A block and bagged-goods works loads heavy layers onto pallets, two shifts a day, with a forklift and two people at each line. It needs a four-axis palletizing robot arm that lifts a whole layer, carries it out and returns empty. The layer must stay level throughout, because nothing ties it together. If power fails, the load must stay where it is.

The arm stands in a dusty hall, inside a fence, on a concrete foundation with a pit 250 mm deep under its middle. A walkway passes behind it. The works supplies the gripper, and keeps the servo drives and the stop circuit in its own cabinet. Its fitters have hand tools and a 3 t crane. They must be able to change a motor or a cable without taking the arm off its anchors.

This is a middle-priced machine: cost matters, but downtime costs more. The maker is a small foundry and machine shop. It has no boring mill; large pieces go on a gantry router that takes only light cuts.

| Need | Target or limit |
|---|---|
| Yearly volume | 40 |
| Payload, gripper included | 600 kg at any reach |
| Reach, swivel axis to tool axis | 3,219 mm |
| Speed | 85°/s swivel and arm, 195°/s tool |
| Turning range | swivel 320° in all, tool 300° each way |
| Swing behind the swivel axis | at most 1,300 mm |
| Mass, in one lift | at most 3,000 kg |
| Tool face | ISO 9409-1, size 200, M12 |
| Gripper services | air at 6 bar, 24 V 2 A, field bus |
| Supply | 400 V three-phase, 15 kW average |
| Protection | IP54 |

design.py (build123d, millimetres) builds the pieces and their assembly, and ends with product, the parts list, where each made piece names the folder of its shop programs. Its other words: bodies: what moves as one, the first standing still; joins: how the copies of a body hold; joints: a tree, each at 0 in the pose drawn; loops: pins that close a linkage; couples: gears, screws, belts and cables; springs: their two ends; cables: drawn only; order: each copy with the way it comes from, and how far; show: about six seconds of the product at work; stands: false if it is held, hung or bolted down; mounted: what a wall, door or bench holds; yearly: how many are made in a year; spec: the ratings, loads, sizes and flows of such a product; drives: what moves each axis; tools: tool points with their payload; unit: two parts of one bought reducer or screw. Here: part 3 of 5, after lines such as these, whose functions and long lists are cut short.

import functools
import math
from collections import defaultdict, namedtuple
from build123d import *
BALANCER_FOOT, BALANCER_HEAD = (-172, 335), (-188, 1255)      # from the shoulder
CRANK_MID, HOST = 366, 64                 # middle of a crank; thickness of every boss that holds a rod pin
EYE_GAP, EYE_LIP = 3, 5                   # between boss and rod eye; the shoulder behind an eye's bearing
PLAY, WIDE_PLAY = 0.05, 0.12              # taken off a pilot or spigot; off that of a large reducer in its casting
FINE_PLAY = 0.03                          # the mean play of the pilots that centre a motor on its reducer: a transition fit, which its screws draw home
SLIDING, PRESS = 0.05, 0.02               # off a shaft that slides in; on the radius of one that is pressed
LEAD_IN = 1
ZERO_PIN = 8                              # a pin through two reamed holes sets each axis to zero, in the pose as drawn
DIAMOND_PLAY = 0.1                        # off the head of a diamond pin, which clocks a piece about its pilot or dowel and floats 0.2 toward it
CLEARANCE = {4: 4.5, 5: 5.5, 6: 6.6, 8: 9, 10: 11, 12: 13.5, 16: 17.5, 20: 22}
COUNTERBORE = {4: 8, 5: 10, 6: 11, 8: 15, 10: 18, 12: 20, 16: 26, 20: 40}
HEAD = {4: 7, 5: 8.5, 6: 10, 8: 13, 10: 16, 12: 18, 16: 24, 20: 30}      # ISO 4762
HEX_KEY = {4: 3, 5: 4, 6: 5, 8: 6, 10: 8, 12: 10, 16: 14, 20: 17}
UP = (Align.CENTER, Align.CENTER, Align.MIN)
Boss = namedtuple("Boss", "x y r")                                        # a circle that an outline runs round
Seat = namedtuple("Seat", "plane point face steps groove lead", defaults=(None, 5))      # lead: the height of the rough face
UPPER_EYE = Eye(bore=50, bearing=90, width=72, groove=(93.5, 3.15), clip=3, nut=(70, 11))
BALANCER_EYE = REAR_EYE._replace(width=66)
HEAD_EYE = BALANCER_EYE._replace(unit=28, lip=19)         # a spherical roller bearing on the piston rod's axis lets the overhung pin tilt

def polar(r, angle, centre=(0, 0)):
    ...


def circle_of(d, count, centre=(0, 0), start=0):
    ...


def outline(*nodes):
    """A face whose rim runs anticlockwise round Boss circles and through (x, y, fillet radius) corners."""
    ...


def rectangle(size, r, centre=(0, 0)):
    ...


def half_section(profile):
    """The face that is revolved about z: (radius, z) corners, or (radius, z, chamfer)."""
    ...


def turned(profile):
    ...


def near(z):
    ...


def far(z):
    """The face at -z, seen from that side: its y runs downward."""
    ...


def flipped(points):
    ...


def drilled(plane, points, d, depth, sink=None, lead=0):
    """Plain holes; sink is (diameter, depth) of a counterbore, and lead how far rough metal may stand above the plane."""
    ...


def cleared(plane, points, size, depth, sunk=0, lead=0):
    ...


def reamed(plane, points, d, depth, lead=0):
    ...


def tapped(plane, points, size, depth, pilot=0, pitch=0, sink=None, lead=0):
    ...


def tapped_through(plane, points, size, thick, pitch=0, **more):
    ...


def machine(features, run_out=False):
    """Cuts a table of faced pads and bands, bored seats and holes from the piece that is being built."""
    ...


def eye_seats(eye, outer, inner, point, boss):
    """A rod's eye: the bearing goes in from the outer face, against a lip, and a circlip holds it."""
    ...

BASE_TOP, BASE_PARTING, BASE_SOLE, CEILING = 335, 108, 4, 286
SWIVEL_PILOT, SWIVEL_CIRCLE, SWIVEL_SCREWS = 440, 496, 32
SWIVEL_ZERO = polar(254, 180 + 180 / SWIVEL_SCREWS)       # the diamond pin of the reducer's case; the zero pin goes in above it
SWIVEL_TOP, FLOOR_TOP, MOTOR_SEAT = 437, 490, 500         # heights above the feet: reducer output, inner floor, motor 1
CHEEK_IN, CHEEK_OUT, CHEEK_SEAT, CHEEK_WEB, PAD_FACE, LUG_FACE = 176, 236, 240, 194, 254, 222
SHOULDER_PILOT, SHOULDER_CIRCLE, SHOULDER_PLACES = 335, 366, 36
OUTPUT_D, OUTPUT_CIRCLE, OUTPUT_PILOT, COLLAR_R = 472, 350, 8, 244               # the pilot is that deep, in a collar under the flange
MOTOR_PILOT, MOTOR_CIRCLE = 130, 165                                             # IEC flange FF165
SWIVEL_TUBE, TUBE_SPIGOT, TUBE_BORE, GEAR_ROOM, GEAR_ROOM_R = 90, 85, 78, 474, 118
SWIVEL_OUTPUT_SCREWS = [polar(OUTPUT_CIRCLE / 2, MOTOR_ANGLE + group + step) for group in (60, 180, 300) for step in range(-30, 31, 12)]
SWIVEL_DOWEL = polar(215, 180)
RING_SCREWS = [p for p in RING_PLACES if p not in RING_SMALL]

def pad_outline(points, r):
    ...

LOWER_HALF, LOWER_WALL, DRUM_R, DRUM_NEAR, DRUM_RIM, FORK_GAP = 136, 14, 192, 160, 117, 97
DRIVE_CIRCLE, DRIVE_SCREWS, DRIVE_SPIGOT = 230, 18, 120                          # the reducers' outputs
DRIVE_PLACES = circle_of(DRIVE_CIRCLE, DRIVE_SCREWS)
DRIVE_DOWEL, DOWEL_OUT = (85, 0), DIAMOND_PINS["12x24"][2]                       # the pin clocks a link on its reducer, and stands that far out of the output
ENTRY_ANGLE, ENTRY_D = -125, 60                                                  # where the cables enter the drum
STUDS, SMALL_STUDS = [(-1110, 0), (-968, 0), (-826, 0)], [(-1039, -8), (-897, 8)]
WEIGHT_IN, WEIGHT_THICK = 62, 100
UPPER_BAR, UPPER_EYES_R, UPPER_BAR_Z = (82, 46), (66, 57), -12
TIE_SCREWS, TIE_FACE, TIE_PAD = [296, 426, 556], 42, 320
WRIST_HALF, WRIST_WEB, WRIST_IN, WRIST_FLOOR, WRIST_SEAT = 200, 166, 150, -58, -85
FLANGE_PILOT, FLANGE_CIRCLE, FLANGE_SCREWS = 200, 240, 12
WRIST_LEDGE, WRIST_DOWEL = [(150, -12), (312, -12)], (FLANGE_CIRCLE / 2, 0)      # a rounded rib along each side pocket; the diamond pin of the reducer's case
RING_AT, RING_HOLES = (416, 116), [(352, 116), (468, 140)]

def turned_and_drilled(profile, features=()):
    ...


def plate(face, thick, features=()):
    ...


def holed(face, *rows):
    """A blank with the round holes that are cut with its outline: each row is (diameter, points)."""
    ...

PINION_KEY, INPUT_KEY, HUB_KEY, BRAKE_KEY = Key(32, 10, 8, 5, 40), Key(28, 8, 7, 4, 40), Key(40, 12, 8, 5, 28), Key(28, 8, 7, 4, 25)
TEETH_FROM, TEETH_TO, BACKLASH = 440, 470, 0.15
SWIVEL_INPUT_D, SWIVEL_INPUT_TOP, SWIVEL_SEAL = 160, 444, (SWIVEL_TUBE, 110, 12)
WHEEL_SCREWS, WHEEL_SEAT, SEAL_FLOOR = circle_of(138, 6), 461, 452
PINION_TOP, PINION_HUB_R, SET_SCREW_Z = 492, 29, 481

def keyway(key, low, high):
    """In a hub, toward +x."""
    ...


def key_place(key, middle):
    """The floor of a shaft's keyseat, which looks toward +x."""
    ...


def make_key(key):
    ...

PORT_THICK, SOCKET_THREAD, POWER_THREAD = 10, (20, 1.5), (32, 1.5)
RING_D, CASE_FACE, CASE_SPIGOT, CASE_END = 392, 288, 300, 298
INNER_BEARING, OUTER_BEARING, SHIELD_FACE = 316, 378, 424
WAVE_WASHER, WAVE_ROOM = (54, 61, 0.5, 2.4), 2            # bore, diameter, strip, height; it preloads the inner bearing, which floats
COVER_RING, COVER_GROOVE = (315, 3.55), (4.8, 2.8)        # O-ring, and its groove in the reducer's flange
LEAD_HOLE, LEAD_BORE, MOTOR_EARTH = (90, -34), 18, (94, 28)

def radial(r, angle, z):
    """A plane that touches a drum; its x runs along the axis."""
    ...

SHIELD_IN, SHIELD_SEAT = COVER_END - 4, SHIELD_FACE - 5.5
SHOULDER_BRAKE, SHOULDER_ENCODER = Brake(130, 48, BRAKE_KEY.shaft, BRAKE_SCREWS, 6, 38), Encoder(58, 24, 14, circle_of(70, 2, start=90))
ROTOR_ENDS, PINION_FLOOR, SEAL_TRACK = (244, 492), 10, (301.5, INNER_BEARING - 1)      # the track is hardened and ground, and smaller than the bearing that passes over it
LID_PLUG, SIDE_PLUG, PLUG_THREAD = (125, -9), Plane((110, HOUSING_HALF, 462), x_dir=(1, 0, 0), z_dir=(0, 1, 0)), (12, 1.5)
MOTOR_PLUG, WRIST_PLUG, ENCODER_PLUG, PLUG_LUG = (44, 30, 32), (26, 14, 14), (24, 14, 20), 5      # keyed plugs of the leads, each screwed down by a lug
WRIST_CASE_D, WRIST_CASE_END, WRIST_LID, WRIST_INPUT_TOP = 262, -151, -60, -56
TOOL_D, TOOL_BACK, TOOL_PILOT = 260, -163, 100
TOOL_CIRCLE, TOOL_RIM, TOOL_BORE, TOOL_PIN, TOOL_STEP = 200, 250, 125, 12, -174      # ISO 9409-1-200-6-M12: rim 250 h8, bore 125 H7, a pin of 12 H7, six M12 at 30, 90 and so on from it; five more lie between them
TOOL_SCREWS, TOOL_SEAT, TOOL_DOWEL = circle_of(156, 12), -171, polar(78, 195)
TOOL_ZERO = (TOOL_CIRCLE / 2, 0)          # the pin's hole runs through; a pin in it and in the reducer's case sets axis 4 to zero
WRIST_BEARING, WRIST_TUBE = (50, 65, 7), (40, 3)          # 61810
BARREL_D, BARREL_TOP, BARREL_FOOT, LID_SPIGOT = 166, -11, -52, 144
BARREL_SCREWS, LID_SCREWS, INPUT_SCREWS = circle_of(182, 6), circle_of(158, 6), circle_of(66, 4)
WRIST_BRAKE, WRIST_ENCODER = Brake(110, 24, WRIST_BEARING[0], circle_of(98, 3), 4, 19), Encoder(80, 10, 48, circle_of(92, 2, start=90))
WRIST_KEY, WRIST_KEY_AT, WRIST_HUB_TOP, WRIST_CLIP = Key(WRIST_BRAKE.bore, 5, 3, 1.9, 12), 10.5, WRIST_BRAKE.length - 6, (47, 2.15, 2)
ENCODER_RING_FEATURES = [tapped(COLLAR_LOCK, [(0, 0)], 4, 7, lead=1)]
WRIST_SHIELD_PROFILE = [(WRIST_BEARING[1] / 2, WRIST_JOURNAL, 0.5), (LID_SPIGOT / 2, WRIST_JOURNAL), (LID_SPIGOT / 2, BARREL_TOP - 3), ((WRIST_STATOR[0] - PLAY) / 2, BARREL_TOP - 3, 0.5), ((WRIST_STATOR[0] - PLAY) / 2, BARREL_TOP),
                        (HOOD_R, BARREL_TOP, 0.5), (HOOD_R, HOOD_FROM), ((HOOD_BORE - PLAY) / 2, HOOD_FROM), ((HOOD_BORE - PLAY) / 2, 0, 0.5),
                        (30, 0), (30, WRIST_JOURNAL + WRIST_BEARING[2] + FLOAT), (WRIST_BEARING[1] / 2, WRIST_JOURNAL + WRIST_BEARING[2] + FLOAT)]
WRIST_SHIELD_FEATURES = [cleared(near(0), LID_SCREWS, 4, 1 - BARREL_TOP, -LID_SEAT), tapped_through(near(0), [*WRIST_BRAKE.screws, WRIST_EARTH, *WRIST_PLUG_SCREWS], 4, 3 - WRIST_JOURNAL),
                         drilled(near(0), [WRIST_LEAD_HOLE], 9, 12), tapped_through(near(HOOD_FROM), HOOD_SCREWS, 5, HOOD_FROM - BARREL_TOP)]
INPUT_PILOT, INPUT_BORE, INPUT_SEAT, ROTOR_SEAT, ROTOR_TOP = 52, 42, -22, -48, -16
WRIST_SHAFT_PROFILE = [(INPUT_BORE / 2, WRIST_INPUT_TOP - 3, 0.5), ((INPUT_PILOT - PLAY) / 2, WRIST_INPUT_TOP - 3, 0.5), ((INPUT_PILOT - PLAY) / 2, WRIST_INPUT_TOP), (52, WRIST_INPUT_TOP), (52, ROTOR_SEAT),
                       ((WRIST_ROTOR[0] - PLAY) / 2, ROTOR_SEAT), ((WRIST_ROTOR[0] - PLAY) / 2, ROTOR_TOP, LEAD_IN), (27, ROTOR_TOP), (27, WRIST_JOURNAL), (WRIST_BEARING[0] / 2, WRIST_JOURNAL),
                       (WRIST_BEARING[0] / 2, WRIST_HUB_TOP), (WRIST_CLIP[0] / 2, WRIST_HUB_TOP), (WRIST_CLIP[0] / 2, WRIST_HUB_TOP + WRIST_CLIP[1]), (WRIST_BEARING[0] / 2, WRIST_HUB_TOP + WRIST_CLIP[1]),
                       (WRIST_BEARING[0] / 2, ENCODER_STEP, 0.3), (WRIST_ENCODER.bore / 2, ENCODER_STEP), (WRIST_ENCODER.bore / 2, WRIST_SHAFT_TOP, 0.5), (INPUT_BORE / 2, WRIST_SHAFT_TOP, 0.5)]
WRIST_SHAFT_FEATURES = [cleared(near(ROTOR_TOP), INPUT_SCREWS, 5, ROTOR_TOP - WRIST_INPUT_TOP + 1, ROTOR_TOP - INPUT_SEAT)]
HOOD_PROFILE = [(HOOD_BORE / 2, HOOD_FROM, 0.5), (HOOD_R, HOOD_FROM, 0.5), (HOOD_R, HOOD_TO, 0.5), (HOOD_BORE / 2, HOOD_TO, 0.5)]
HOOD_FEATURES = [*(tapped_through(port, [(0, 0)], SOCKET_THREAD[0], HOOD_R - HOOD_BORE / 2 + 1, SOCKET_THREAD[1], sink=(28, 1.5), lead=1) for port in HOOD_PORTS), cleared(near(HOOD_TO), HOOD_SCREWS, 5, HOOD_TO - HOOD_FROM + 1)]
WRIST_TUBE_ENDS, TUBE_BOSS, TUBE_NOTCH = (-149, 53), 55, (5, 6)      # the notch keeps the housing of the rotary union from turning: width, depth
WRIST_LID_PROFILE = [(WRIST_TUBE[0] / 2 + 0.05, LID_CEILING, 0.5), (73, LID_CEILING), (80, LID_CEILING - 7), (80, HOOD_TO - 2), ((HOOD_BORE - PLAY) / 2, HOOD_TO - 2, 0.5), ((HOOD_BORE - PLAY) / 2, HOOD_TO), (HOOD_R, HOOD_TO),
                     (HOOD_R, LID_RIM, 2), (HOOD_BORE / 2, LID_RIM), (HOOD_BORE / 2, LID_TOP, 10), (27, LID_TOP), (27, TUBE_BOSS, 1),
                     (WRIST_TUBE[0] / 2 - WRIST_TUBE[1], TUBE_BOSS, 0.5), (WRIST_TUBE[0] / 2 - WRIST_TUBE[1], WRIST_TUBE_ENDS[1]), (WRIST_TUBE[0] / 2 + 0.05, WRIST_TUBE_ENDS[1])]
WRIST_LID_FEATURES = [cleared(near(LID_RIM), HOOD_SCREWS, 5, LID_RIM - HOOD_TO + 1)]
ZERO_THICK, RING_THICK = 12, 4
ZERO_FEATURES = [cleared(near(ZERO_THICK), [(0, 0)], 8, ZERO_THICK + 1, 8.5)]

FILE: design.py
def make_wrist_shield():
    return turned_and_drilled(WRIST_SHIELD_PROFILE, WRIST_SHIELD_FEATURES)


def make_wrist_rotor_shaft():
    with BuildPart() as shaft:
        revolve(half_section(WRIST_SHAFT_PROFILE), Axis.Z)
        add(key_place(WRIST_KEY, WRIST_KEY_AT) * make_key(WRIST_KEY), mode=Mode.SUBTRACT)
        machine(WRIST_SHAFT_FEATURES)
    return shaft.part


def make_wrist_hood():
    return turned_and_drilled(HOOD_PROFILE, HOOD_FEATURES)


def make_wrist_lid():
    return turned_and_drilled(WRIST_LID_PROFILE, WRIST_LID_FEATURES)


def sleeve(bore, d, low, high):
    return turned([(bore / 2, low), (d / 2, low), (d / 2, high), (bore / 2, high)])


def make_wrist_tube():
    with BuildPart() as tube:
        add(sleeve(WRIST_TUBE[0] - 2 * WRIST_TUBE[1], WRIST_TUBE[0], *WRIST_TUBE_ENDS))
        with BuildSketch(Plane.YZ), Locations((0, WRIST_TUBE_ENDS[0])):
            SlotCenterToCenter(2 * TUBE_NOTCH[1] - TUBE_NOTCH[0], TUBE_NOTCH[0], rotation=90)
        extrude(amount=WRIST_TUBE[0], mode=Mode.SUBTRACT)
    return tube.part


def zero_blank():
    return outline((-28, -25, 5), (26, -25, 5), (49, -8, 3), (49, 8, 3), (26, 25, 5), (-28, 25, 5))


def make_zero_plate():
    return plate(zero_blank(), ZERO_THICK, ZERO_FEATURES)


def cable_ring_blank():
    x, y = RING_AT
    return holed(outline(Boss(*RING_HOLES[0], 10), Boss(x, y, 45), Boss(*RING_HOLES[1], 10), Boss(x, y, 45)), (34, [RING_AT]), (CLEARANCE[6], RING_HOLES))


def make_cable_ring():
    return plate(cable_ring_blank(), RING_THICK)


# ---------------------------------------------------------------- tie plate, counterweight and hose guide
TIE_THICK, TIE_HALF = 12, 300
UPPER_ROD_MID = CRANK_MID - HOST // 2 - EYE_GAP - UPPER_EYE.width // 2 + UPPER_BAR_Z
TIE_POINTS = [(x, y) for x in TIE_SCREWS for y in (-UPPER_ROD_MID, UPPER_ROD_MID)]
TIE_FEATURES = [tapped_through(near(TIE_THICK), TIE_POINTS, 12, TIE_THICK)]
WEIGHT_OUTLINE = [(-1179, -60, 900), (-1160, -271, 14), (-1056, -265, 300), (-915, -226, 60), (-760, -58, 30), (-775, 186, 20), (-1021, 255, 20), (-1172, 122, 24)]
WEIGHT_EYE = (-971, 205)
WEIGHT_FEATURES = [cleared(near(WEIGHT_THICK), STUDS, 20, WEIGHT_THICK + 1), cleared(near(WEIGHT_THICK), SMALL_STUDS, 12, WEIGHT_THICK + 1), drilled(near(WEIGHT_THICK), [WEIGHT_EYE], 50, WEIGHT_THICK + 1)]
GUIDE_SCREW_SEAT = 36
GUIDE_PROFILE = [(CLEARANCE[12] / 2, 0), (28, 0, 1), (28, 24), (14, 42), (14, 58, 1), (COUNTERBORE[12] / 2, 58), (COUNTERBORE[12] / 2, GUIDE_SCREW_SEAT), (CLEARANCE[12] / 2, GUIDE_SCREW_SEAT)]


def tie_blank():
    return rectangle((TIE_PAD, 2 * TIE_HALF), 10, (TIE_SCREWS[1], 0))


def make_tie_plate():
    return plate(tie_blank(), TIE_THICK, TIE_FEATURES)


def weight_blank():
    return outline(*WEIGHT_OUTLINE)


def make_counterweight():
    return plate(weight_blank(), WEIGHT_THICK, WEIGHT_FEATURES)


def make_hose_guide():
    return turned(GUIDE_PROFILE)


# ---------------------------------------------------------------- balancer: z runs from the foot pin to the head pin
BALANCER_LENGTH = math.dist(BALANCER_FOOT, BALANCER_HEAD)
CYLINDER_D, CYLINDER_BORE, PISTON_ROD = 65, 46, 28
EYE_R, FOOT_NECK, HEAD_NECK, ROD_SOCKET = 60, 62, 85, 10
# The collar is welded on first, by a fillet of 6 throat; the tube is then honed right through, and the foot is welded in last, in a bevel
CYLINDER_ENDS, RAW_BORE, WELD_GROOVE = (67, 672), 45, 4
CYLINDER_SEAM = (557, 558.5, 0.4)                         # from, to, depth
HEAD_SPIGOT, CUFF_GROOVE = (48, 14), (38, 11)             # the bellows' cuff is clipped into the spigot's groove, behind a bead: diameter, length
CLIP_WIDTH = 7
COLLAR_FROM, MANIFOLD_FROM, MANIFOLD_THICK, COLLAR_D = 625, 676, 40, 100
MANIFOLD_TOP, GLAND_RIM, GLAND_TOP, GLAND_NECK = MANIFOLD_FROM + MANIFOLD_THICK, 726, 765, 60
MANIFOLD_ENDS, MANIFOLD_HALF, MANIFOLD_BORE = (-195, 142), 20, 60
LOWER_BULBS, UPPER_BULB, PORT_THREAD = (-110, 110), -145, (18, 1.5)
GLAND_SCREWS = circle_of(82, 4, start=45)                 # they clamp the manifold between gland and collar, whose spigots seal in its bore
PISTON_FROM, PISTON_TO, PISTON_SOCKET = 116, 161, 6       # at the ends of the stroke it stays 17 off the foot and 29 off the gland
# Piston and eye are drawn up against the rod's ends with 160 N m, about 55 kN in studs of class 10.9, which keeps both joints shut under 22 kN of pull
STUD_IN, STUD_TAP = 20, 24
ROD_FLATS, PISTON_PINS = (24, 803, 817), circle_of(24, 2)      # for a spanner: across, from, to; for a pin spanner
BREATHER_PLANE, GAUGE_PLANE = Plane((-34, 53, 0), x_dir=(0, 1, 0), z_dir=(-1, 0, 0)), radial(COLLAR_D / 2 - 1, -90, MANIFOLD_THICK / 2)
FOOT_SPIGOT = (CYLINDER_BORE - 0.4, 4)
FOOT_TOP_FACE, HEAD_END = CYLINDER_ENDS[0] + FOOT_SPIGOT[1], HEAD_NECK + HEAD_SPIGOT[1]
FOOT_PLANE, HEAD_PLANE = (Plane((0, neck, 0), x_dir=(1, 0, 0), z_dir=(0, 1, 0)) for neck in (FOOT_TOP_FACE, HEAD_END))
FOOT_PROFILE = [(0, FOOT_NECK), (CYLINDER_D / 2, FOOT_NECK), (CYLINDER_D / 2, CYLINDER_ENDS[0], WELD_GROOVE), (FOOT_SPIGOT[0] / 2, CYLINDER_ENDS[0]), (FOOT_SPIGOT[0] / 2, FOOT_TOP_FACE, LEAD_IN), (0, FOOT_TOP_FACE)]
CUFF_BEAD = HEAD_NECK + CUFF_GROOVE[1]
HEAD_PROFILE = [(0, HEAD_NECK), (CUFF_GROOVE[0] / 2, HEAD_NECK), (CUFF_GROOVE[0] / 2, CUFF_BEAD), (HEAD_SPIGOT[0] / 2, CUFF_BEAD), (HEAD_SPIGOT[0] / 2, HEAD_END, LEAD_IN), (0, HEAD_END)]
FOOT_SEATS, HEAD_SEATS = (eye_seats(eye, near(eye.width / 2), far(eye.width / 2), (0, 0), EYE_R) for eye in (BALANCER_EYE, HEAD_EYE))
FOOT_EYE_FEATURES = [tapped(BREATHER_PLANE.offset(1), [(0, 0)], 10, 12, pilot=26, pitch=1, sink=(16, 1), lead=10), drilled(FOOT_PLANE, [(-13, 0)], 6, 18)]      # the dry side breathes through the eye
HEAD_EYE_FEATURES = [tapped(HEAD_PLANE, [(0, 0)], 16, ROD_SOCKET + STUD_TAP, sink=(PISTON_ROD, ROD_SOCKET))]
SEALED_SPIGOT, GLAND_O_RING = 11, (54.5, 2.65)
COLLAR_RING, GLAND_RING = MANIFOLD_FROM + 4.5, MANIFOLD_TOP - 4.5


def sealed_spigot(ring):
    """The O-ring's groove in a spigot that enters the manifold, rising."""
    r, floor = (MANIFOLD_BORE - PLAY) / 2, MANIFOLD_BORE / 2 - 2.1
    return [(r, ring - 1.8), (floor, ring - 1.8), (floor, ring + 1.8), (r, ring + 1.8)]


# The piston's rings go in through a cone of 20 degrees before the manifold is fitted, and pass no port
COLLAR_PROFILE = [(CYLINDER_D / 2 + 0.1, COLLAR_FROM, 0.5), (COLLAR_D / 2, COLLAR_FROM, 3), (COLLAR_D / 2, MANIFOLD_FROM, 1), ((MANIFOLD_BORE - PLAY) / 2, MANIFOLD_FROM), *sealed_spigot(COLLAR_RING),
                  ((MANIFOLD_BORE - PLAY) / 2, MANIFOLD_FROM + SEALED_SPIGOT, LEAD_IN), (CYLINDER_BORE / 2 + 2, MANIFOLD_FROM + SEALED_SPIGOT), (CYLINDER_BORE / 2, MANIFOLD_FROM + SEALED_SPIGOT - 5.5),
                  (CYLINDER_BORE / 2, CYLINDER_ENDS[1]), (CYLINDER_D / 2 + 0.1, CYLINDER_ENDS[1])]
COLLAR_FEATURES = [tapped(near(MANIFOLD_FROM), GLAND_SCREWS, 10, 23)]
END_PLANES = [Plane((x, 0, MANIFOLD_THICK / 2), x_dir=(0, 0, 1), z_dir=(math.copysign(1, x), 0, 0)) for x in MANIFOLD_ENDS]
BULB_SEAT = (36, 1)                       # the spot face under each accumulator's seal: diameter, depth
BULB_PORTS = [(far(-BULB_SEAT[1]), LOWER_BULBS), (near(MANIFOLD_THICK - BULB_SEAT[1]), [UPPER_BULB])]
MANIFOLD_FEATURES = [
    *[Seat(plane, (0, 0), MANIFOLD_BORE + 4, [(MANIFOLD_BORE, depth)], lead=0.1) for plane, depth in ((near(MANIFOLD_THICK), MANIFOLD_THICK + 0.5), (far(0), 3))],
    cleared(near(MANIFOLD_THICK), GLAND_SCREWS, 10, MANIFOLD_THICK + 1),
    *(tapped(plane, [(0, 0)], PORT_THREAD[0], 15, pilot=abs(x) - 26, pitch=PORT_THREAD[1], sink=(26, 1), lead=1) for plane, x in zip(END_PLANES, MANIFOLD_ENDS)),
    tapped(GAUGE_PLANE.offset(1), [(0, 0)], 10, 11, pilot=22, pitch=1, sink=(16, 1), lead=1),
    *(Seat(plane, (x, 0), BULB_SEAT[0], [], lead=BULB_SEAT[1]) for plane, xs in BULB_PORTS for x in xs),
    *(tapped(plane, [(x, 0) for x in xs], PORT_THREAD[0], 22, pitch=PORT_THREAD[1]) for plane, xs in BULB_PORTS)]
# The rod runs in a guide band on the oil side of its seal and touches no iron; a wiper in the gland's mouth keeps the dust off the seal
ROD_SEAL, ROD_SEAL_AT, ROD_BAND, ROD_BAND_AT, WIPER, GLAND_BORE = (PISTON_ROD, 38, 7), 738, (PISTON_ROD, 31, 9.5), 718, (PISTON_ROD, 38, 5), PISTON_ROD + 0.3
GLAND_GROOVES = [(ROD_SEAL[1], ROD_SEAL_AT, ROD_SEAL[2] + 1), (ROD_BAND[1], ROD_BAND_AT, ROD_BAND[2] + 0.2)]
GLAND_PROFILE = [(GLAND_BORE / 2, MANIFOLD_TOP - SEALED_SPIGOT, 0.5), ((MANIFOLD_BORE - PLAY) / 2, MANIFOLD_TOP - SEALED_SPIGOT, LEAD_IN), *sealed_spigot(GLAND_RING), ((MANIFOLD_BORE - PLAY) / 2, MANIFOLD_TOP),
                 (COLLAR_D / 2, MANIFOLD_TOP), (COLLAR_D / 2, GLAND_RIM, 0.5), (GLAND_NECK / 2, GLAND_RIM), (GLAND_NECK / 2, GLAND_TOP, 1),
                 (WIPER[1] / 2, GLAND_TOP, 0.5), (WIPER[1] / 2, GLAND_TOP - WIPER[2]), (GLAND_BORE / 2, GLAND_TOP - WIPER[2]),
                 *(corner for d, z, width in GLAND_GROOVES for corner in ((GLAND_BORE / 2, z + width), (d / 2, z + width), (d / 2, z), (GLAND_BORE / 2, z)))]
GLAND_FEATURES = [cleared(near(GLAND_RIM), GLAND_SCREWS, 10, GLAND_RIM - MANIFOLD_TOP + 1)]
PISTON_R, PISTON_SEAL, GUIDE_BAND = CYLINDER_BORE / 2 - 0.25, (36, CYLINDER_BORE, 7), (43, CYLINDER_BORE, 9.5)      # the piston runs on two guide bands; its lip ring faces the oil above it
PISTON_RING, PISTON_BANDS = PISTON_FROM + 5, (PISTON_FROM + 17, PISTON_FROM + 31)
PISTON_GROOVES = [(PISTON_SEAL[0], PISTON_RING, PISTON_SEAL[2] + 1), *((GUIDE_BAND[0], z, GUIDE_BAND[2] + 0.2) for z in PISTON_BANDS)]
PISTON_PROFILE = [(0, PISTON_FROM), (PISTON_R, PISTON_FROM, LEAD_IN), *(corner for d, z, width in PISTON_GROOVES for corner in ((PISTON_R, z), (d / 2, z), (d / 2, z + width), (PISTON_R, z + width))),
                  (PISTON_R, PISTON_TO, LEAD_IN), (0, PISTON_TO)]
PISTON_FEATURES = [tapped(near(PISTON_TO), [(0, 0)], 16, PISTON_SOCKET + STUD_TAP, sink=(PISTON_ROD, PISTON_SOCKET)), drilled(far(-PISTON_FROM), PISTON_PINS, 6, 5)]
ROD_FROM, ROD_TO, ROD_R = PISTON_TO - PISTON_SOCKET, BALANCER_LENGTH - HEAD_END + ROD_SOCKET, (PISTON_ROD - SLIDING) / 2
ROD_CONE = (0.4, 1.5)                     # 15 degrees at each end lead the gland's seal on
PISTON_ROD_PROFILE = [(0, ROD_FROM), (ROD_R - ROD_CONE[0], ROD_FROM), (ROD_R, ROD_FROM + ROD_CONE[1]), (ROD_R, ROD_TO - ROD_CONE[1]), (ROD_R - ROD_CONE[0], ROD_TO), (0, ROD_TO)]
PISTON_ROD_FEATURES = [tapped(plane, [(0, 0)], 16, STUD_TAP) for plane in (near(ROD_TO), far(-ROD_FROM))]


def foot_eye_outline(spigot=0):
    half = CYLINDER_D / 2 + 1
    return outline(Boss(0, 0, EYE_R), (half, FOOT_NECK, 0), *[(half - 8, FOOT_NECK + spigot, 0), (8 - half, FOOT_NECK + spigot, 0)] * bool(spigot), (-half, FOOT_NECK, 0))


def head_eye_outline(spigot=0):
    return outline(Boss(0, 0, EYE_R), (25, 62, 20), (25, HEAD_NECK + spigot, 0), (-25, HEAD_NECK + spigot, 0), (-25, 62, 20))


def make_foot_eye():
    with BuildPart() as eye:
        extrude(foot_eye_outline(), BALANCER_EYE.width / 2, both=True)
        add(Rot(-90, 0, 0) * turned(FOOT_PROFILE))
        machine([*FOOT_SEATS, *FOOT_EYE_FEATURES])
    return eye.part


def make_head_eye():
    with BuildPart() as eye:
        extrude(head_eye_outline(), HEAD_EYE.width / 2, both=True)
        add(Rot(-90, 0, 0) * turned(HEAD_PROFILE))
        machine([*HEAD_SEATS, *HEAD_EYE_FEATURES])
    return eye.part


def make_cylinder_tube():
    (low, high), (start, end, deep), r = CYLINDER_ENDS, CYLINDER_SEAM, CYLINDER_D / 2
    return turned([(CYLINDER_BORE / 2, low), (r, low), (r, start), (r - deep, start), (r - deep, end), (r, end), (r, high), (CYLINDER_BORE / 2, high)])


def make_cylinder_collar():
    return turned_and_drilled(COLLAR_PROFILE, COLLAR_FEATURES)


def manifold_blank():
    (rear, front), half, boss = MANIFOLD_ENDS, MANIFOLD_HALF, Boss(0, 0, COLLAR_D / 2)
    return outline((rear, -half, 3), (-56, -half, 10), boss, (56, -half, 10), (84, -half, 6), (90, -half - 6, 6), (front, -half - 6, 3), (front, half + 6, 3), (90, half + 6, 6), (84, half, 6), (56, half, 10), boss, (-56, half, 10), (rear, half, 3))


def make_manifold():
    return plate(manifold_blank(), MANIFOLD_THICK, MANIFOLD_FEATURES)


def make_gland():
    return turned_and_drilled(GLAND_PROFILE, GLAND_FEATURES)


def make_piston():
    return turned_and_drilled(PISTON_PROFILE, PISTON_FEATURES)


def make_piston_rod():
    across, low, high = ROD_FLATS
    with BuildPart() as rod:
        revolve(half_section(PISTON_ROD_PROFILE), Axis.Z)
        with Locations((0, 0, low)), PolarLocations(across / 2, 2):
            Box(PISTON_ROD, PISTON_ROD, high - low, align=(Align.MIN, Align.CENTER, Align.MIN), mode=Mode.SUBTRACT)
        machine(PISTON_ROD_FEATURES)
    return rod.part


# ---------------------------------------------------------------- bought: fasteners, bearings and seals
NUTS, WASHERS = {12: (18, 10.8), 20: (30, 18)}, {4: (4.3, 9, 0.8), 6: (6.4, 12, 1.6), 8: (8.4, 16, 1.6), 12: (13, 24, 2.5), 20: (21, 37, 3)}      # ISO 4032, ISO 7089
LARGE_WASHER = (21, 60, 4)                                # ISO 7093
END_CAP = 8
TIGHT, SEAL_PRESS, LIP = 2 * PRESS, 0.15, 0.5             # on the radius of a ring that is pressed in; of a lip seal's rim; of its lip
RUN = 0.1                                                 # the gap drawn between the parts of a unit that moves


def hexagon(flats, low, high):
    with BuildPart() as piece:
        with BuildSketch(near(low)):
            RegularPolygon(flats / 2, 6, major_radius=False)
        extrude(amount=high - low)
    return piece.part


def with_socket(profile, flats, top, deep):
    with BuildPart() as piece:
        revolve(half_section(profile), Axis.Z)
        add(hexagon(flats, top - deep, top), mode=Mode.SUBTRACT)
    return piece.part


def with_hexagon(profile, flats, low, high):
    with BuildPart() as piece:
        revolve(half_section(profile), Axis.Z)
        add(hexagon(flats, low, high))
    return piece.part


def make_screw(size, length):
    return with_socket([(0, -length), (size / 2, -length), (size / 2, 0), (HEAD[size] / 2, 0), (HEAD[size] / 2, size, size / 12), (0, size)], HEX_KEY[size], size, size / 2)


def make_set_screw(size, length):
    return with_socket([(0, -length), (size / 2, -length, 0.6), (size / 2, 0), (0, 0)], size / 2, 0, 0.4 * length)


def make_plug(size, thread, collar):
    return with_socket([(0, -thread), (size / 2, -thread), (size / 2, 0), (collar / 2, 0), (collar / 2, 4), (0, 4)], size // 2, 4, 7.5)


def make_bar(d, low, high):
    return turned([(0, low), (d / 2, low, 0.5), (d / 2, high, 0.5), (0, high)])


def make_diamond_pin(d, pressed, out):
    """Its round shank, ground to p6 for a hole H7, lies below z = 0. The head bears on two lands, toward +y and -y, and is relieved along x."""
    shank, head, land = d / 2 + PRESS / 2, (d - DIAMOND_PLAY) / 2, d / 10
    with BuildPart() as pin:
        revolve(half_section([(0, 0), (head, 0), (head, out, LEAD_IN), (0, out)]), Axis.Z)
        with BuildSketch():
            Polygon((0.4 * d, 0), (land, head), (-land, head), (-0.4 * d, 0), (-land, -head), (land, -head), align=None)
        extrude(amount=out, mode=Mode.INTERSECT)
        revolve(half_section([(0, -pressed), (shank, -pressed, 0.5), (shank, 0), (0, 0)]), Axis.Z)
    return pin.part


def make_nut(size):
    with BuildPart() as nut:
        add(hexagon(NUTS[size][0], 0, NUTS[size][1]))
        Cylinder(size / 2, NUTS[size][1], align=UP, mode=Mode.SUBTRACT)
    return nut.part


def make_wave_washer():
    """It is drawn a few tenths into the bearing that it presses on."""
    bore, d, strip, height = WAVE_WASHER
    crests = [(x * (bore + d) / 4, (height - strip) * (k % 2)) for k, x in enumerate((-1.5, -1, -0.5, 0, 0.5, 1, 1.5))]
    with BuildPart() as washer:
        with BuildSketch(Plane.XZ):
            with BuildLine():
                low, high = (Spline([(x, z + rise) for x, z in crests], tangents=[(1, 0)] * len(crests)) for rise in (0, strip))
                Line(low @ 0, high @ 0)
                Line(low @ 1, high @ 1)
            make_face()
        extrude(amount=d, both=True)
        add(sleeve(bore, d, -1, height + 1), mode=Mode.INTERSECT)
    return washer.part


def make_washer(bore, d, thick):
    return sleeve(bore, d, 0, thick)


def make_slotted_nut(eye):
    d, thick = eye.nut
    with BuildPart() as nut:
        revolve(half_section([(eye.bore / 2, 0), (d / 2, 0, 3), (d / 2, thick), (eye.bore / 2, thick)]), Axis.Z)
        with PolarLocations(d / 2, 4):
            Box(5, 6, thick, align=UP, mode=Mode.SUBTRACT)
    return nut.part


def make_circlip(eye):
    with BuildPart() as clip:
        revolve(half_section([(eye.bearing / 2 - 4, 0), (eye.groove[0] / 2, 0), (eye.groove[0] / 2, eye.clip), (eye.bearing / 2 - 4, eye.clip)]), Axis.Z, 330)
    return clip.part


def make_shaft_circlip(seat, deep):
    groove, _, thick = seat
    with BuildPart() as clip:
        revolve(half_section([(groove / 2, 0), (groove / 2 + deep, 0), (groove / 2 + deep, thick), (groove / 2, thick)]), Axis.Z, 330)
    return clip.part


def make_end_cap(eye):
    r = eye.bearing / 2 + SEAL_PRESS
    return turned([(0, END_CAP - 2), (r - 3, END_CAP - 2), (r - 3, 0), (r, 0, 0.5), (r, END_CAP), (0, END_CAP)])


def make_lip_seal(bore, d, width):
    """Lip and rim are drawn as they are before fitting."""
    r, outer = bore / 2, d / 2 + SEAL_PRESS
    return turned([(r - LIP, 1), (r + 1.5, 0.5), (r + 1.5, width - 2), (outer - 1.5, width - 2), (outer - 1.5, 0), (outer, 0), (outer, width), (r + 0.5, width), (r - LIP, width - 3)])


def make_piston_seal():
    """Its lips look along +z, and are drawn as they are before fitting."""
    inner, outer, width = PISTON_SEAL[0] / 2, PISTON_SEAL[1] / 2, PISTON_SEAL[2]
    return turned([(inner, 0), (outer - 0.2, 0), (outer + LIP, width - 1), (outer - 1, width), ((inner + outer) / 2, 3.5), (inner + 1, width), (inner - LIP, width - 1)])


def make_wiper():
    """A steel case, pressed in, with a lip that stands out along +z and is drawn as it is before fitting."""
    r, outer, width = WIPER[0] / 2, WIPER[1] / 2 + TIGHT, WIPER[2]
    return turned([(r + 1.5, 0), (outer, 0, 0.3), (outer, width), (r + 2.5, width), (r - LIP, width + 3), (r - LIP, width + 2), (r + 1.5, width - 1.5)])


def make_guide_band(bore, d, width):
    """A strip, wrapped into its groove."""
    inner, outer = bore / 2, d / 2
    with BuildPart() as band:
        revolve(half_section([(inner, 0), (outer, 0), (outer, width), (inner, width)]), Axis.Z, 352)
    return band.part


def make_o_ring(bore, cord):
    with BuildPart() as ring:
        Torus((bore + cord) / 2, cord / 2)
    return ring.part


def make_inner_ring(bore, d, width, press=0):
    """With its rolling elements, drawn as one ridge."""
    r, land, ridge = bore / 2 - press, bore / 2 + 0.15 * (d - bore), d / 2 - 0.12 * (d - bore)
    return turned([(r, 0, 0.3), (land, 0), (land, width / 4), (ridge, width / 4), (ridge, 0.75 * width), (land, 0.75 * width), (land, width), (r, width, 0.3)])


def make_outer_ring(bore, d, width, press=0):
    """With its two seals."""
    lip, race, land, low = bore / 2 + 0.15 * (d - bore) + RUN, d / 2 - 0.12 * (d - bore) + RUN / 2, d / 2 - 0.15 * (d - bore), width / 4 - RUN / 2
    return turned([(d / 2 + press, 0, 0.3), (d / 2 + press, width, 0.3), (land, width), (land, width - 0.6), (lip, width - 0.6), (lip, width - low), (race, width - low), (race, low), (lip, low), (lip, 0.6), (land, 0.6), (land, 0)])


def raceway(pivot, z):
    return pivot.bearing / 2 - 0.1 * (pivot.bearing - pivot.shaft) - (pivot.cup - z) * math.tan(math.radians(14))


def make_cup(pivot):
    return turned([(raceway(pivot, 0), 0), (pivot.bearing / 2 + TIGHT, 0, 1), (pivot.bearing / 2 + TIGHT, pivot.cup), (raceway(pivot, pivot.cup), pivot.cup)])


def make_cone(pivot):
    low, gap = pivot.width - pivot.cone + 0.5, RUN / 4
    return turned([(pivot.shaft / 2, low), (raceway(pivot, low) - gap, low), (raceway(pivot, pivot.cup) - gap, pivot.cup), (pivot.sleeve / 2 + 1, pivot.width), (pivot.shaft / 2, pivot.width, 0.5)])


def make_locking_assembly(pivot):
    """A circle of screws draws its taper rings together, which makes a press fit on the shaft and in the bush."""
    size, circle = pivot.lock_screw, (pivot.lock + pivot.shaft) / 2
    with BuildPart() as lock:
        add(sleeve(pivot.shaft - SLIDING - 2 * PRESS, pivot.lock + 2 * PRESS, 0, pivot.lock_width))
        with Locations(near(pivot.lock_width)), PolarLocations(circle / 2, 14):
            Cylinder(HEAD[size] / 2, size, align=UP)
        add([Pos(*point) * hexagon(HEX_KEY[size], pivot.lock_width + size / 2, pivot.lock_width + size) for point in circle_of(circle, 14)], mode=Mode.SUBTRACT)
    return lock.part


# ---------------------------------------------------------------- bought: reducers, motors, brakes and encoders; their insides are not drawn
SWIVEL_CASE_D, SWIVEL_CASE_TOP, SWIVEL_UNDER, SWIVEL_CASE_SEAT, SWIVEL_OUTPUT_SEAT = 524, 401, 295, 388, 315
SWIVEL_CASE_SCREWS = circle_of(SWIVEL_CIRCLE, SWIVEL_SCREWS)
SWIVEL_DRAIN = radial(SWIVEL_CASE_D / 2 - 1, 180 - 180 / SWIVEL_SCREWS, 347)      # between two screws, at the rear
SWIVEL_DRAIN_FEATURES = [tapped(SWIVEL_DRAIN, [(0, 0)], PLUG_THREAD[0], 12, pilot=62, pitch=PLUG_THREAD[1])]
SWIVEL_INPUT_FEATURES = [tapped(near(SWIVEL_INPUT_TOP), WHEEL_SCREWS, 8, 16)]
DRIVE_OUTPUT_SEAT = 279
WRIST_CASE_SCREWS = circle_of(FLANGE_CIRCLE, FLANGE_SCREWS, start=15)
WRIST_CASE_FEATURES = [cleared(near(WRIST_SEAT), WRIST_CASE_SCREWS, 10, WRIST_SEAT - WRIST_CASE_END + 1), tapped(near(WRIST_LID), BARREL_SCREWS, 6, 14),
                       reamed(near(WRIST_SEAT), [WRIST_DOWEL], 8, 11), reamed(far(-WRIST_CASE_END), [TOOL_ZERO], TOOL_PIN, 10)]
WRIST_OUTPUT_END, WRIST_OUTPUT_BORE, UNION_SCREWS = TOOL_BACK - 4, 44, circle_of(58, 3, start=90)
UNION_FLANGE, UNION_TOP, UNION_LINES = (68, 4), -70, [(-6, 0), (8, 0)]      # hose, then tool cable
WRIST_OUTPUT_FEATURES = [tapped(far(-TOOL_BACK), TOOL_SCREWS, 10, 20), reamed(far(-TOOL_BACK), flipped([TOOL_DOWEL]), 8, 11), tapped(far(-WRIST_OUTPUT_END), flipped(UNION_SCREWS), 4, 10)]
WRIST_INPUT_FEATURES = [tapped(near(WRIST_INPUT_TOP), INPUT_SCREWS, 5, 14)]
SERVO, SERVO_LENGTH, SERVO_FLANGE, SERVO_KEY_AT = 155, 290, 14, 466
SERVO_SCREWS = circle_of(MOTOR_CIRCLE, 4, start=45)
SERVO_SOCKET_Z, PLUG_LENGTH, POWER_PLUG = 750, 58, (46, 95, 28)      # an M23 plug's length; an M40 plug: diameter, length, height of its elbow
SERVO_PLUGS = [(-24, *POWER_PLUG), (24, 26, PLUG_LENGTH, 16)]


def race(r, z, gap=0.0):
    """The ridge by which one part of a reducer runs in the next, rising."""
    return [(r + gap, z - 10 - gap), (r + 8 + gap, z - 10 - gap), (r + 8 + gap, z + 10 + gap), (r + gap, z + 10 + gap)]


def make_swivel_case():
    pilot = (SWIVEL_PILOT - WIDE_PLAY) / 2
    profile = [(200 + RUN, SWIVEL_UNDER), (pilot, SWIVEL_UNDER, 1), (pilot, BASE_TOP), (SWIVEL_CASE_D / 2, BASE_TOP), (SWIVEL_CASE_D / 2, SWIVEL_CASE_TOP, 1), (200 + RUN, SWIVEL_CASE_TOP), *race(200, 360, RUN)[::-1]]
    return turned_and_drilled(profile, [cleared(near(SWIVEL_CASE_TOP), SWIVEL_CASE_SCREWS, 12, SWIVEL_CASE_TOP - BASE_TOP + 1, SWIVEL_CASE_TOP - SWIVEL_CASE_SEAT),
                                        reamed(near(SWIVEL_CASE_TOP), [SWIVEL_ZERO], ZERO_PIN, SWIVEL_CASE_TOP - BASE_TOP + 1), Seat(SWIVEL_DRAIN, (0, 0), 19, [], lead=2), *SWIVEL_DRAIN_FEATURES])

def make_swivel_output():
    pilot, bore = (OUTPUT_D - WIDE_PLAY) / 2, SWIVEL_INPUT_D / 2
    profile = [(bore + RUN, SWIVEL_UNDER), (200, SWIVEL_UNDER), *race(200, 360), (200, SWIVEL_CASE_TOP + 2), (pilot, SWIVEL_CASE_TOP + 2), (pilot, SWIVEL_TOP, 0.5), (bore + RUN, SWIVEL_TOP), *race(bore, 360, RUN)[::-1]]
    return turned_and_drilled(profile, [cleared(far(-SWIVEL_UNDER), flipped(SWIVEL_OUTPUT_SCREWS), 16, SWIVEL_TOP - SWIVEL_UNDER + 1, SWIVEL_OUTPUT_SEAT - SWIVEL_UNDER), reamed(near(SWIVEL_TOP), [SWIVEL_DOWEL], 12, 16)])


def make_swivel_input():
    r = (SWIVEL_INPUT_D - PLAY) / 2
    return turned_and_drilled([(50, SWIVEL_UNDER), (r, SWIVEL_UNDER), *race(r, 360), (r, SWIVEL_INPUT_TOP, 0.5), (50, SWIVEL_INPUT_TOP)], SWIVEL_INPUT_FEATURES)


def make_drive_case():
    pilot, spigot = (SHOULDER_PILOT - WIDE_PLAY) / 2, (CASE_SPIGOT - FINE_PLAY) / 2
    inner, outer, floor = COVER_RING[0] / 2 + COVER_RING[1] - COVER_GROOVE[0], COVER_RING[0] / 2 + COVER_RING[1], CASE_FACE - COVER_GROOVE[1]
    groove = [(outer, CASE_FACE), (outer, floor), (inner, floor), (inner, CASE_FACE)]
    profile = [(145 + RUN, 170), (pilot, 170, 1), (pilot, CHEEK_SEAT), (RING_D / 2, CHEEK_SEAT), (RING_D / 2, CASE_FACE), *groove, (spigot, CASE_FACE), (spigot, CASE_END, 1), (145 + RUN, CASE_END), *race(145, 230, RUN)[::-1]]
    return turned_and_drilled(profile, [cleared(near(CASE_FACE), RING_SCREWS, 12, CASE_FACE - CHEEK_SEAT + 1)])


def make_drive_output():
    spigot, back = (DRIVE_SPIGOT - PLAY) / 2, CASE_END - 2
    profile = [(0, DRUM_NEAR - 6), (spigot, DRUM_NEAR - 6, 1), (spigot, DRUM_NEAR), (145, DRUM_NEAR), *race(145, 230), (145, back), (26, back, 1), (26, 219), (0, 219)]
    return turned_and_drilled(profile, [cleared(near(back), DRIVE_PLACES, 16, back - DRUM_NEAR + 1, back - DRIVE_OUTPUT_SEAT), reamed(far(-DRUM_NEAR), [DRIVE_DOWEL], 12, 17)])


def make_drive_input():
    """The input pinion that comes with the reducer. It has no bearing: it is overhung on the motor's shaft, and meshes with the spur gears of the cranks."""
    bore, back, floor = INPUT_KEY.shaft / 2, CASE_END - 2, ROTOR_ENDS[0]
    with BuildPart() as piece:
        revolve(half_section([(CLEARANCE[8] / 2, floor - PINION_FLOOR), (25, floor - PINION_FLOOR, 2), (25, back), (bore, back, 1), (bore, floor), (CLEARANCE[8] / 2, floor)]), Axis.Z)
        add(keyway(INPUT_KEY, floor, back), mode=Mode.SUBTRACT)
    return piece.part


def make_wrist_case():
    pilot, spigot = (FLANGE_PILOT - PLAY) / 2, (LID_SPIGOT - PLAY) / 2
    return turned_and_drilled([(90 + RUN, WRIST_CASE_END), (WRIST_CASE_D / 2, WRIST_CASE_END), (WRIST_CASE_D / 2, WRIST_SEAT), (pilot, WRIST_SEAT), (pilot, WRIST_LID, 1), (spigot, WRIST_LID), (spigot, WRIST_LID + 3, 0.5),
                               (41, WRIST_LID + 3), (41, -80), (90 + RUN, -80), *race(90, -120, RUN)[::-1]], WRIST_CASE_FEATURES)


def make_wrist_output():
    spigot = (TOOL_PILOT - PLAY) / 2
    return turned_and_drilled([(WRIST_OUTPUT_BORE / 2, WRIST_OUTPUT_END, 0.5), (spigot, WRIST_OUTPUT_END, 1), (spigot, TOOL_BACK), (90, TOOL_BACK), *race(90, -120), (90, -81), (40 + RUN, -81), *race(40, -120, RUN)[::-1], (40 + RUN, -151),
                               (WRIST_OUTPUT_BORE / 2, -151)], WRIST_OUTPUT_FEATURES)


def make_wrist_input():
    return turned_and_drilled([(INPUT_BORE / 2, -150), (40, -150), *race(40, -120), (40, WRIST_INPUT_TOP), (INPUT_PILOT / 2, WRIST_INPUT_TOP, 0.5), (INPUT_PILOT / 2, WRIST_INPUT_TOP - 4), (INPUT_BORE / 2, WRIST_INPUT_TOP - 4)], WRIST_INPUT_FEATURES)


def union_spindle(gap=0.0):
    low = WRIST_TUBE_ENDS[0] - 2
    return turned([(0, low), (8 + gap, low), (8 + gap, -130 - gap), (12 + gap, -130 - gap), (12 + gap, -95 + gap), (0, -95 + gap)])


def make_union_housing():
    """It slides into the foot of the wrist tube and steadies it; a lug enters the notch."""
    low, r = WRIST_TUBE_ENDS[0], WRIST_TUBE[0] / 2 - WRIST_TUBE[1] - 0.15
    with BuildPart() as housing:
        add(make_bar(2 * r, low - 1, UNION_TOP))
        add(Plane((r - 2, 0, low + 3), z_dir=(1, 0, 0)).location * make_bar(TUBE_NOTCH[0] - 0.2, 0, 5))
        add(union_spindle(RUN), mode=Mode.SUBTRACT)
    return housing.part


def make_union_rotor():
    """Its sealed flange shuts the bore of the reducer; in its face are the gripper's air port, G3/8, and its M12 socket."""
    (d, thick), r = UNION_FLANGE, (WRIST_OUTPUT_BORE - PLAY) / 2
    face = WRIST_OUTPUT_END - thick
    with BuildPart() as rotor:
        revolve(half_section([(0, face), (d / 2, face, 0.5), (d / 2, WRIST_OUTPUT_END), (r, WRIST_OUTPUT_END), (r, WRIST_TUBE_ENDS[0] - 2, 0.5), (0, WRIST_TUBE_ENDS[0] - 2)]), Axis.Z)
        add(union_spindle())
        machine([cleared(far(-face), flipped(UNION_SCREWS), 4, thick + 1), drilled(far(-face), [(-9, 0)], 16.7, 12), drilled(far(-face), [(10, 0)], 12, 12)])
    return rotor.part


def make_servo_case():
    """IEC flange FF165, with its two plugs on -x, turned downward."""
    with BuildPart() as case:
        extrude(near(MOTOR_SEAT) * rectangle((SERVO, SERVO), 12), SERVO_LENGTH)
        for point in SERVO_SCREWS:
            extrude(near(MOTOR_SEAT + SERVO_FLANGE) * rectangle((50, 50), 10, tuple(math.copysign(SERVO / 2 - 5, v) for v in point)), SERVO_LENGTH, mode=Mode.SUBTRACT)
        add(make_bar(MOTOR_PILOT - PLAY, MOTOR_SEAT - 3.5, MOTOR_SEAT + 1))
        for y, d, length, rise in SERVO_PLUGS:
            add(Plane((-SERVO / 2, y, SERVO_SOCKET_Z), z_dir=(-1, 0, 0)).location * make_bar(d + 1, -1, rise + d / 2 + 1))
            add(Pos(-SERVO / 2 - rise, y, SERVO_SOCKET_Z) * make_bar(d - 1, -length, 0))
        add(servo_rotor(RUN), mode=Mode.SUBTRACT)
        machine([cleared(near(MOTOR_SEAT + SERVO_FLANGE), SERVO_SCREWS, 10, SERVO_FLANGE + 1)])
    return case.part


def servo_rotor(gap=0.0):
    return turned([(0, TEETH_FROM), (PINION_KEY.shaft / 2, TEETH_FROM, 1), (PINION_KEY.shaft / 2, PINION_TOP), (20 + gap, PINION_TOP), (20 + gap, 530 - gap), (42 + gap, 530 - gap), (42 + gap, 700 + gap), (0, 700 + gap)])


def make_servo_rotor():
    with BuildPart() as rotor:
        add(servo_rotor())
        add(key_place(PINION_KEY, SERVO_KEY_AT) * make_key(PINION_KEY), mode=Mode.SUBTRACT)
    return rotor.part


def make_stator(d, bore, stack, winding, groove):
    """The stack stands on z = 0; the potted end windings stand out on both sides. It is shrunk into a housing of iron or steel, which grows as the stack does."""
    r, inner, (width, deep) = d / 2 + TIGHT, bore / 2, groove
    with BuildPart() as stator:
        revolve(half_section([(inner + 1, -winding), (r - 7, -winding), (r - 7, 0), (r, 0), (r, stack), (r - 7, stack), (r - 7, stack + winding), (inner + 1, stack + winding),
                              (inner + 1, stack), (inner, stack), (inner, 0), (inner + 1, 0)]), Axis.Z)
        with Locations((-d / 2, 0, 0)):
            Box(2 * deep, width, stack, align=UP, mode=Mode.SUBTRACT)
    return stator.part


def brake_features(brake, encoder):
    return [cleared(near(brake.length), brake.screws, brake.size, brake.length + 1, brake.length - brake.seat), tapped(near(brake.length), encoder.screws, 4, 10)]


def make_brake_body(brake, encoder):
    r, low, high = brake.bore / 2, 3 - RUN, brake.length - 6 + RUN
    return turned_and_drilled([(r + 6, 0), (brake.d / 2, 0), (brake.d / 2, brake.length, 1), (r + 8, brake.length), (r + 8, high), (r + 12 + RUN, high), (r + 12 + RUN, low), (r + 6, low)], brake_features(brake, encoder))


def make_brake_hub(brake, key, bore, foot=3):
    """Its neck reaches down to foot."""
    with BuildPart() as hub:
        add([sleeve(bore, brake.bore + 24, 3, brake.length - 6), sleeve(bore, brake.bore + 7, foot, 4)])
        add(keyway(key, foot, brake.length), mode=Mode.SUBTRACT)
    return hub.part


def make_encoder_body(encoder):
    r = encoder.bore / 2
    with BuildPart() as body:
        extrude(pad_outline(encoder.screws, 6), 3)
        Cylinder(encoder.d / 2, encoder.length, align=UP)
        revolve(half_section([(0, 0), (r + 2, 0), (r + 2, 2 - RUN), (r + 8 + RUN, 2 - RUN), (r + 8 + RUN, encoder.length - 2 + RUN), (r + 2, encoder.length - 2 + RUN), (r + 2, encoder.length), (0, encoder.length)]), Axis.Z, mode=Mode.SUBTRACT)
        machine([cleared(near(3), encoder.screws, 4, 4)])
    return body.part


def make_wrist_encoder_ring():
    """Its collar, with the set screw, stands above the encoder."""
    r, length = WRIST_ENCODER.bore / 2, WRIST_ENCODER.length
    return turned_and_drilled([(r + SLIDING / 2, 2), (r + 8, 2), (r + 8, length - 2), (r + 2 - RUN, length - 2), (r + 2 - RUN, length + 0.2), (r + 6, length + 0.2), (r + 6, length + 5.8), (r + SLIDING / 2, length + 5.8)],
                              ENCODER_RING_FEATURES)


def make_drive_encoder_ring():
    """It has a blind hub, which one screw holds on the end of the shaft."""
    r, top = SHOULDER_ENCODER.bore / 2, SHOULDER_ENCODER.length - 2
    return turned([(r + SLIDING / 2, 2), (r + 8, 2), (r + 8, top), (CLEARANCE[5] / 2, top), (CLEARANCE[5] / 2, top - 2), (r + SLIDING / 2, top - 2)])


# ---------------------------------------------------------------- bought: plugs, fittings and hydraulic parts
SOCKET_STUD, ELBOW_RISE = 18, 16
CLAMP_RING, CLAMP_REACH, CLAMP_STUD = (27, 35, 20), 30, 12      # bore, diameter, width; from the wall to its middle; thread in the wall
BUNDLE_CLAMP, BUNDLE_REACH = (72, 82, 30), 51                   # the same for all ten lines, in the base
POWER_CABLE, WRIST_CABLE, FEEDBACK_CABLE, AIR_HOSE, TOOL_CABLE, MOTOR_LEAD = 22, 12, 9, 12, 7, 10      # cables and hose
INSERT_DEEP = 36                          # of the rubber insert that grips them in the top of the tube of axis 1
# The ten lines lie on a ring in the tube of axis 1: diameter, angle
BUNDLE_R, LINES = 24.5, {"swivel power": (POWER_CABLE, 288), "swivel feedback": (FEEDBACK_CABLE, 330), "shoulder feedback": (FEEDBACK_CABLE, 355), "shoulder power": (POWER_CABLE, 37), "wrist power": (WRIST_CABLE, 82),
                         "wrist feedback": (FEEDBACK_CABLE, 111), "air": (AIR_HOSE, 140), "tool": (TOOL_CABLE, 167), "elbow power": (POWER_CABLE, 206), "elbow feedback": (FEEDBACK_CABLE, 247)}
# Where the four lines of the wrist lie in a clamp: to the left of their way, and across
BUNDLE = {"wrist power": (-6.3, 0), "wrist feedback": (0, 9), "air": (6.3, 0), "tool": (0, -9)}
BULB_D, BULB_LENGTH, BULB_MID = 120, 160, 108
BELLOWS_D, BELLOWS_FOLDS, BELLOWS_CUFF = 148, 6, 58


def make_socket():
    """An M23 panel socket with its keyed plug."""
    return with_hexagon([(0, -SOCKET_STUD), (10, -SOCKET_STUD), (10, 0), (11.5, 0), (11.5, 16), (13, 16), (13, 48), (9, PLUG_LENGTH), (0, PLUG_LENGTH)], 24, 0, 5)


def make_power_socket():
    """An M40 panel socket with its keyed plug."""
    stud, r = POWER_THREAD[0] / 2, POWER_PLUG[0] / 2
    return with_hexagon([(0, -SOCKET_STUD), (stud, -SOCKET_STUD), (stud, 0), (20, 0), (20, 24), (r, 24), (r, 80), (15, POWER_PLUG[1]), (0, POWER_PLUG[1])], 41, 0, 7)


def make_tool_socket():
    """An M12 panel socket with its keyed plug."""
    return with_hexagon([(0, -SOCKET_STUD), (10, -SOCKET_STUD), (10, 0), (6, 0), (6, 14), (9, 14), (9, 44), (6, 52), (0, 52)], 24, 0, 5)


def make_angled_power_socket():
    """Its base is drawn up by the hexagon, and the elbow swivels on it; the plug points along -y."""
    (d, length, rise), stud = POWER_PLUG, POWER_THREAD[0] / 2
    with BuildPart() as socket:
        add(with_hexagon([(0, -12), (stud, -12), (stud, 8), (d / 2 + 0.5, 8), (d / 2 + 0.5, rise + d / 2 + 0.5, 8), (0, rise + d / 2 + 0.5)], 41, 0, 7))
        add(Plane((0, 0, rise), z_dir=(0, -1, 0)).location * turned([(0, 0), (20, 0), (20, 40), (d / 2, 40), (d / 2, length, 6), (0, length)]))
    return socket.part


def make_lead_plug(size):
    """Both halves, mated: the leads come down into its top, and the socket's pigtail leaves along +x."""
    with BuildPart() as plug:
        Box(*size, align=UP)
        extrude(pad_outline([(-size[0] / 2 - PLUG_LUG, 0), (0, 0)], PLUG_LUG), 3)
        machine([cleared(near(3), [(-size[0] / 2 - PLUG_LUG, 0)], 4, 4)])
    return plug.part


def make_angled_socket():
    """The plug points along -y."""
    with BuildPart() as socket:
        add(with_hexagon([(0, -12), (10, -12), (10, 4.5), (13.5, 4.5), (13.5, ELBOW_RISE + 13.5, 5), (0, ELBOW_RISE + 13.5)], 24, 0, 4))
        add(Plane((0, 0, ELBOW_RISE), z_dir=(0, -1, 0)).location * turned([(0, 0), (11.5, 0), (11.5, 24), (13, 24), (13, PLUG_LENGTH, 3), (0, PLUG_LENGTH)]))
    return socket.part


def make_air_coupling():
    return with_hexagon([(0, -SOCKET_STUD), (10, -SOCKET_STUD), (10, 0), (9, 0), (9, 20), (6, 22), (6, 38, 1), (0, 38)], 24, 0, 8)


def make_cable_clamp(ring, reach, size, stud):
    """Its stud points to -z, and the cables run along x."""
    bore, d, width = ring
    with BuildPart() as clamp:
        add([make_bar(size, -stud, reach - d / 2 + 2), Plane((0, 0, reach), z_dir=(1, 0, 0)).location * sleeve(bore, d, -width / 2, width / 2)])
    return clamp.part


def make_grommet(bore, deep, collar, lines):
    """For a hole of that bore: its collar, if it has one, bears on z = 0. Each line is (diameter, point)."""
    r = bore / 2 + 0.4
    with BuildPart() as grommet:
        revolve(half_section([(0, -deep), (r, -deep, 1), *([(r, 0), (r + collar, 0), (r + collar, collar, 1)] if collar else [(r, 0, 1)]), (0, collar)]), Axis.Z)
        machine([drilled(near(collar), [point], d, deep + collar) for d, point in lines])
    return grommet.part


def make_hose_grommet():
    return make_grommet(WRIST_TUBE[0] - 2 * WRIST_TUBE[1], 12, 3, zip((AIR_HOSE, TOOL_CABLE), UNION_LINES))


def make_arm_grommet():
    return make_grommet(ENTRY_D, 22, 6, [(LINES[line][0], (across, left)) for line, (left, across) in BUNDLE.items()])


def make_lead_grommet():
    return make_grommet(LEAD_BORE, SHIELD_FACE - SHIELD_IN, 2, [(MOTOR_LEAD, (0, 0))])


def make_cable_insert():
    return make_grommet(TUBE_BORE, INSERT_DEEP, 0, [(d, polar(BUNDLE_R, angle)) for d, angle in LINES.values()])


def make_tube_liner():
    """Its bell mouth keeps the twisting cables off the rim of the steel tube."""
    r = TUBE_BORE / 2
    return turned([(r - 2.5, -30), (r + 0.3, -30, 1), (r + 0.3, 0), (r + 6, 0), (r + 6, 6, 1), (r + 2, 6), (r - 1.5, 2), (r - 2.5, -3)])


GREASE_NIPPLE_D = 10  # thread, major diameter
GREASE_NIPPLE_DEEP = 5.5  # length of the thread
GREASE_NIPPLE_AF = 11  # hexagon, across flats
GREASE_NIPPLE_BODY = 3  # height of the hexagon
GREASE_NIPPLE_ANGLE = 0  # the head's lean from the thread's axis
GREASE_NIPPLE_Z = 3  # height at which the head's axis leaves the thread's
GREASE_NIPPLE_OUT = 0  # along the head's axis to its foot
GREASE_NIPPLE_HEAD = 6.5  # diameter of the head's bead, which the coupler grips


def make_grease_nipple():
    lean = math.radians(GREASE_NIPPLE_ANGLE)
    along = (math.sin(lean), 0, math.cos(lean))
    with BuildPart() as nipple:
        Cylinder(GREASE_NIPPLE_D / 2, GREASE_NIPPLE_DEEP, align=(Align.CENTER, Align.CENTER, Align.MAX))
        chamfer(nipple.edges().group_by(Axis.Z)[0], 0.6)
        with BuildSketch():
            RegularPolygon(GREASE_NIPPLE_AF / 2, 6, major_radius=False, rotation=30)  # a flat faces +x
        extrude(amount=GREASE_NIPPLE_BODY)
        with BuildSketch(Plane(origin=(0, 0, GREASE_NIPPLE_Z), x_dir=(along[2], 0, -along[0]), z_dir=(0, -1, 0))):  # half the head
            f = GREASE_NIPPLE_OUT
            Polygon((0, 0), (3, 0), (3, f), (2.45, f + 1.4), (2.45, f + 2.8), (GREASE_NIPPLE_HEAD / 2, f + 3.8), (GREASE_NIPPLE_HEAD / 2, f + 4.9), (1.6, f + 7.5), (0, f + 7.5), align=None)
        revolve(axis=Axis((0, 0, GREASE_NIPPLE_Z), along))
        with Locations(Plane(origin=(0, 0, GREASE_NIPPLE_Z), x_dir=(along[2], 0, -along[0]), z_dir=along).offset(GREASE_NIPPLE_OUT + 7.5)):
            Cylinder(1, 1, mode=Mode.SUBTRACT)
            with Locations((0, 0, -0.9)):
                Sphere(0.9)  # the ball that closes it
        with Locations((0, 0, -GREASE_NIPPLE_DEEP)):
            Cylinder(1.25, GREASE_NIPPLE_DEEP + GREASE_NIPPLE_Z, align=(Align.CENTER, Align.CENTER, Align.MIN), mode=Mode.SUBTRACT)
    return nipple.part


def make_stop_buffer():
    return turned([(0, -14), (5, -14), (5, 0), (23, 0), (23, 12, 2), (0, 12)])


def make_accumulator():
    r, low, high = BULB_D / 2, BULB_MID - BULB_LENGTH / 2, BULB_MID + BULB_LENGTH / 2
    with BuildPart() as bulb:
        with Locations((0, 0, BULB_MID)):
            Cylinder(r, BULB_LENGTH)
        fillet(bulb.edges().filter_by(GeomType.CIRCLE), r - 4)
        add([sleeve(BULB_D - 4, BULB_D + 2, BULB_MID - 1.5, BULB_MID + 1.5), hexagon(30, 0, 12), hexagon(30, high + 6, high + 20)])
        revolve(half_section([(0, -11), (PORT_THREAD[0] / 2, -11), (PORT_THREAD[0] / 2, 0), (13, 0), (13, low - 8), (22, low + 6), (13, high - 4), (13, high + 6), (0, high + 6)]), Axis.Z)
    return bulb.part
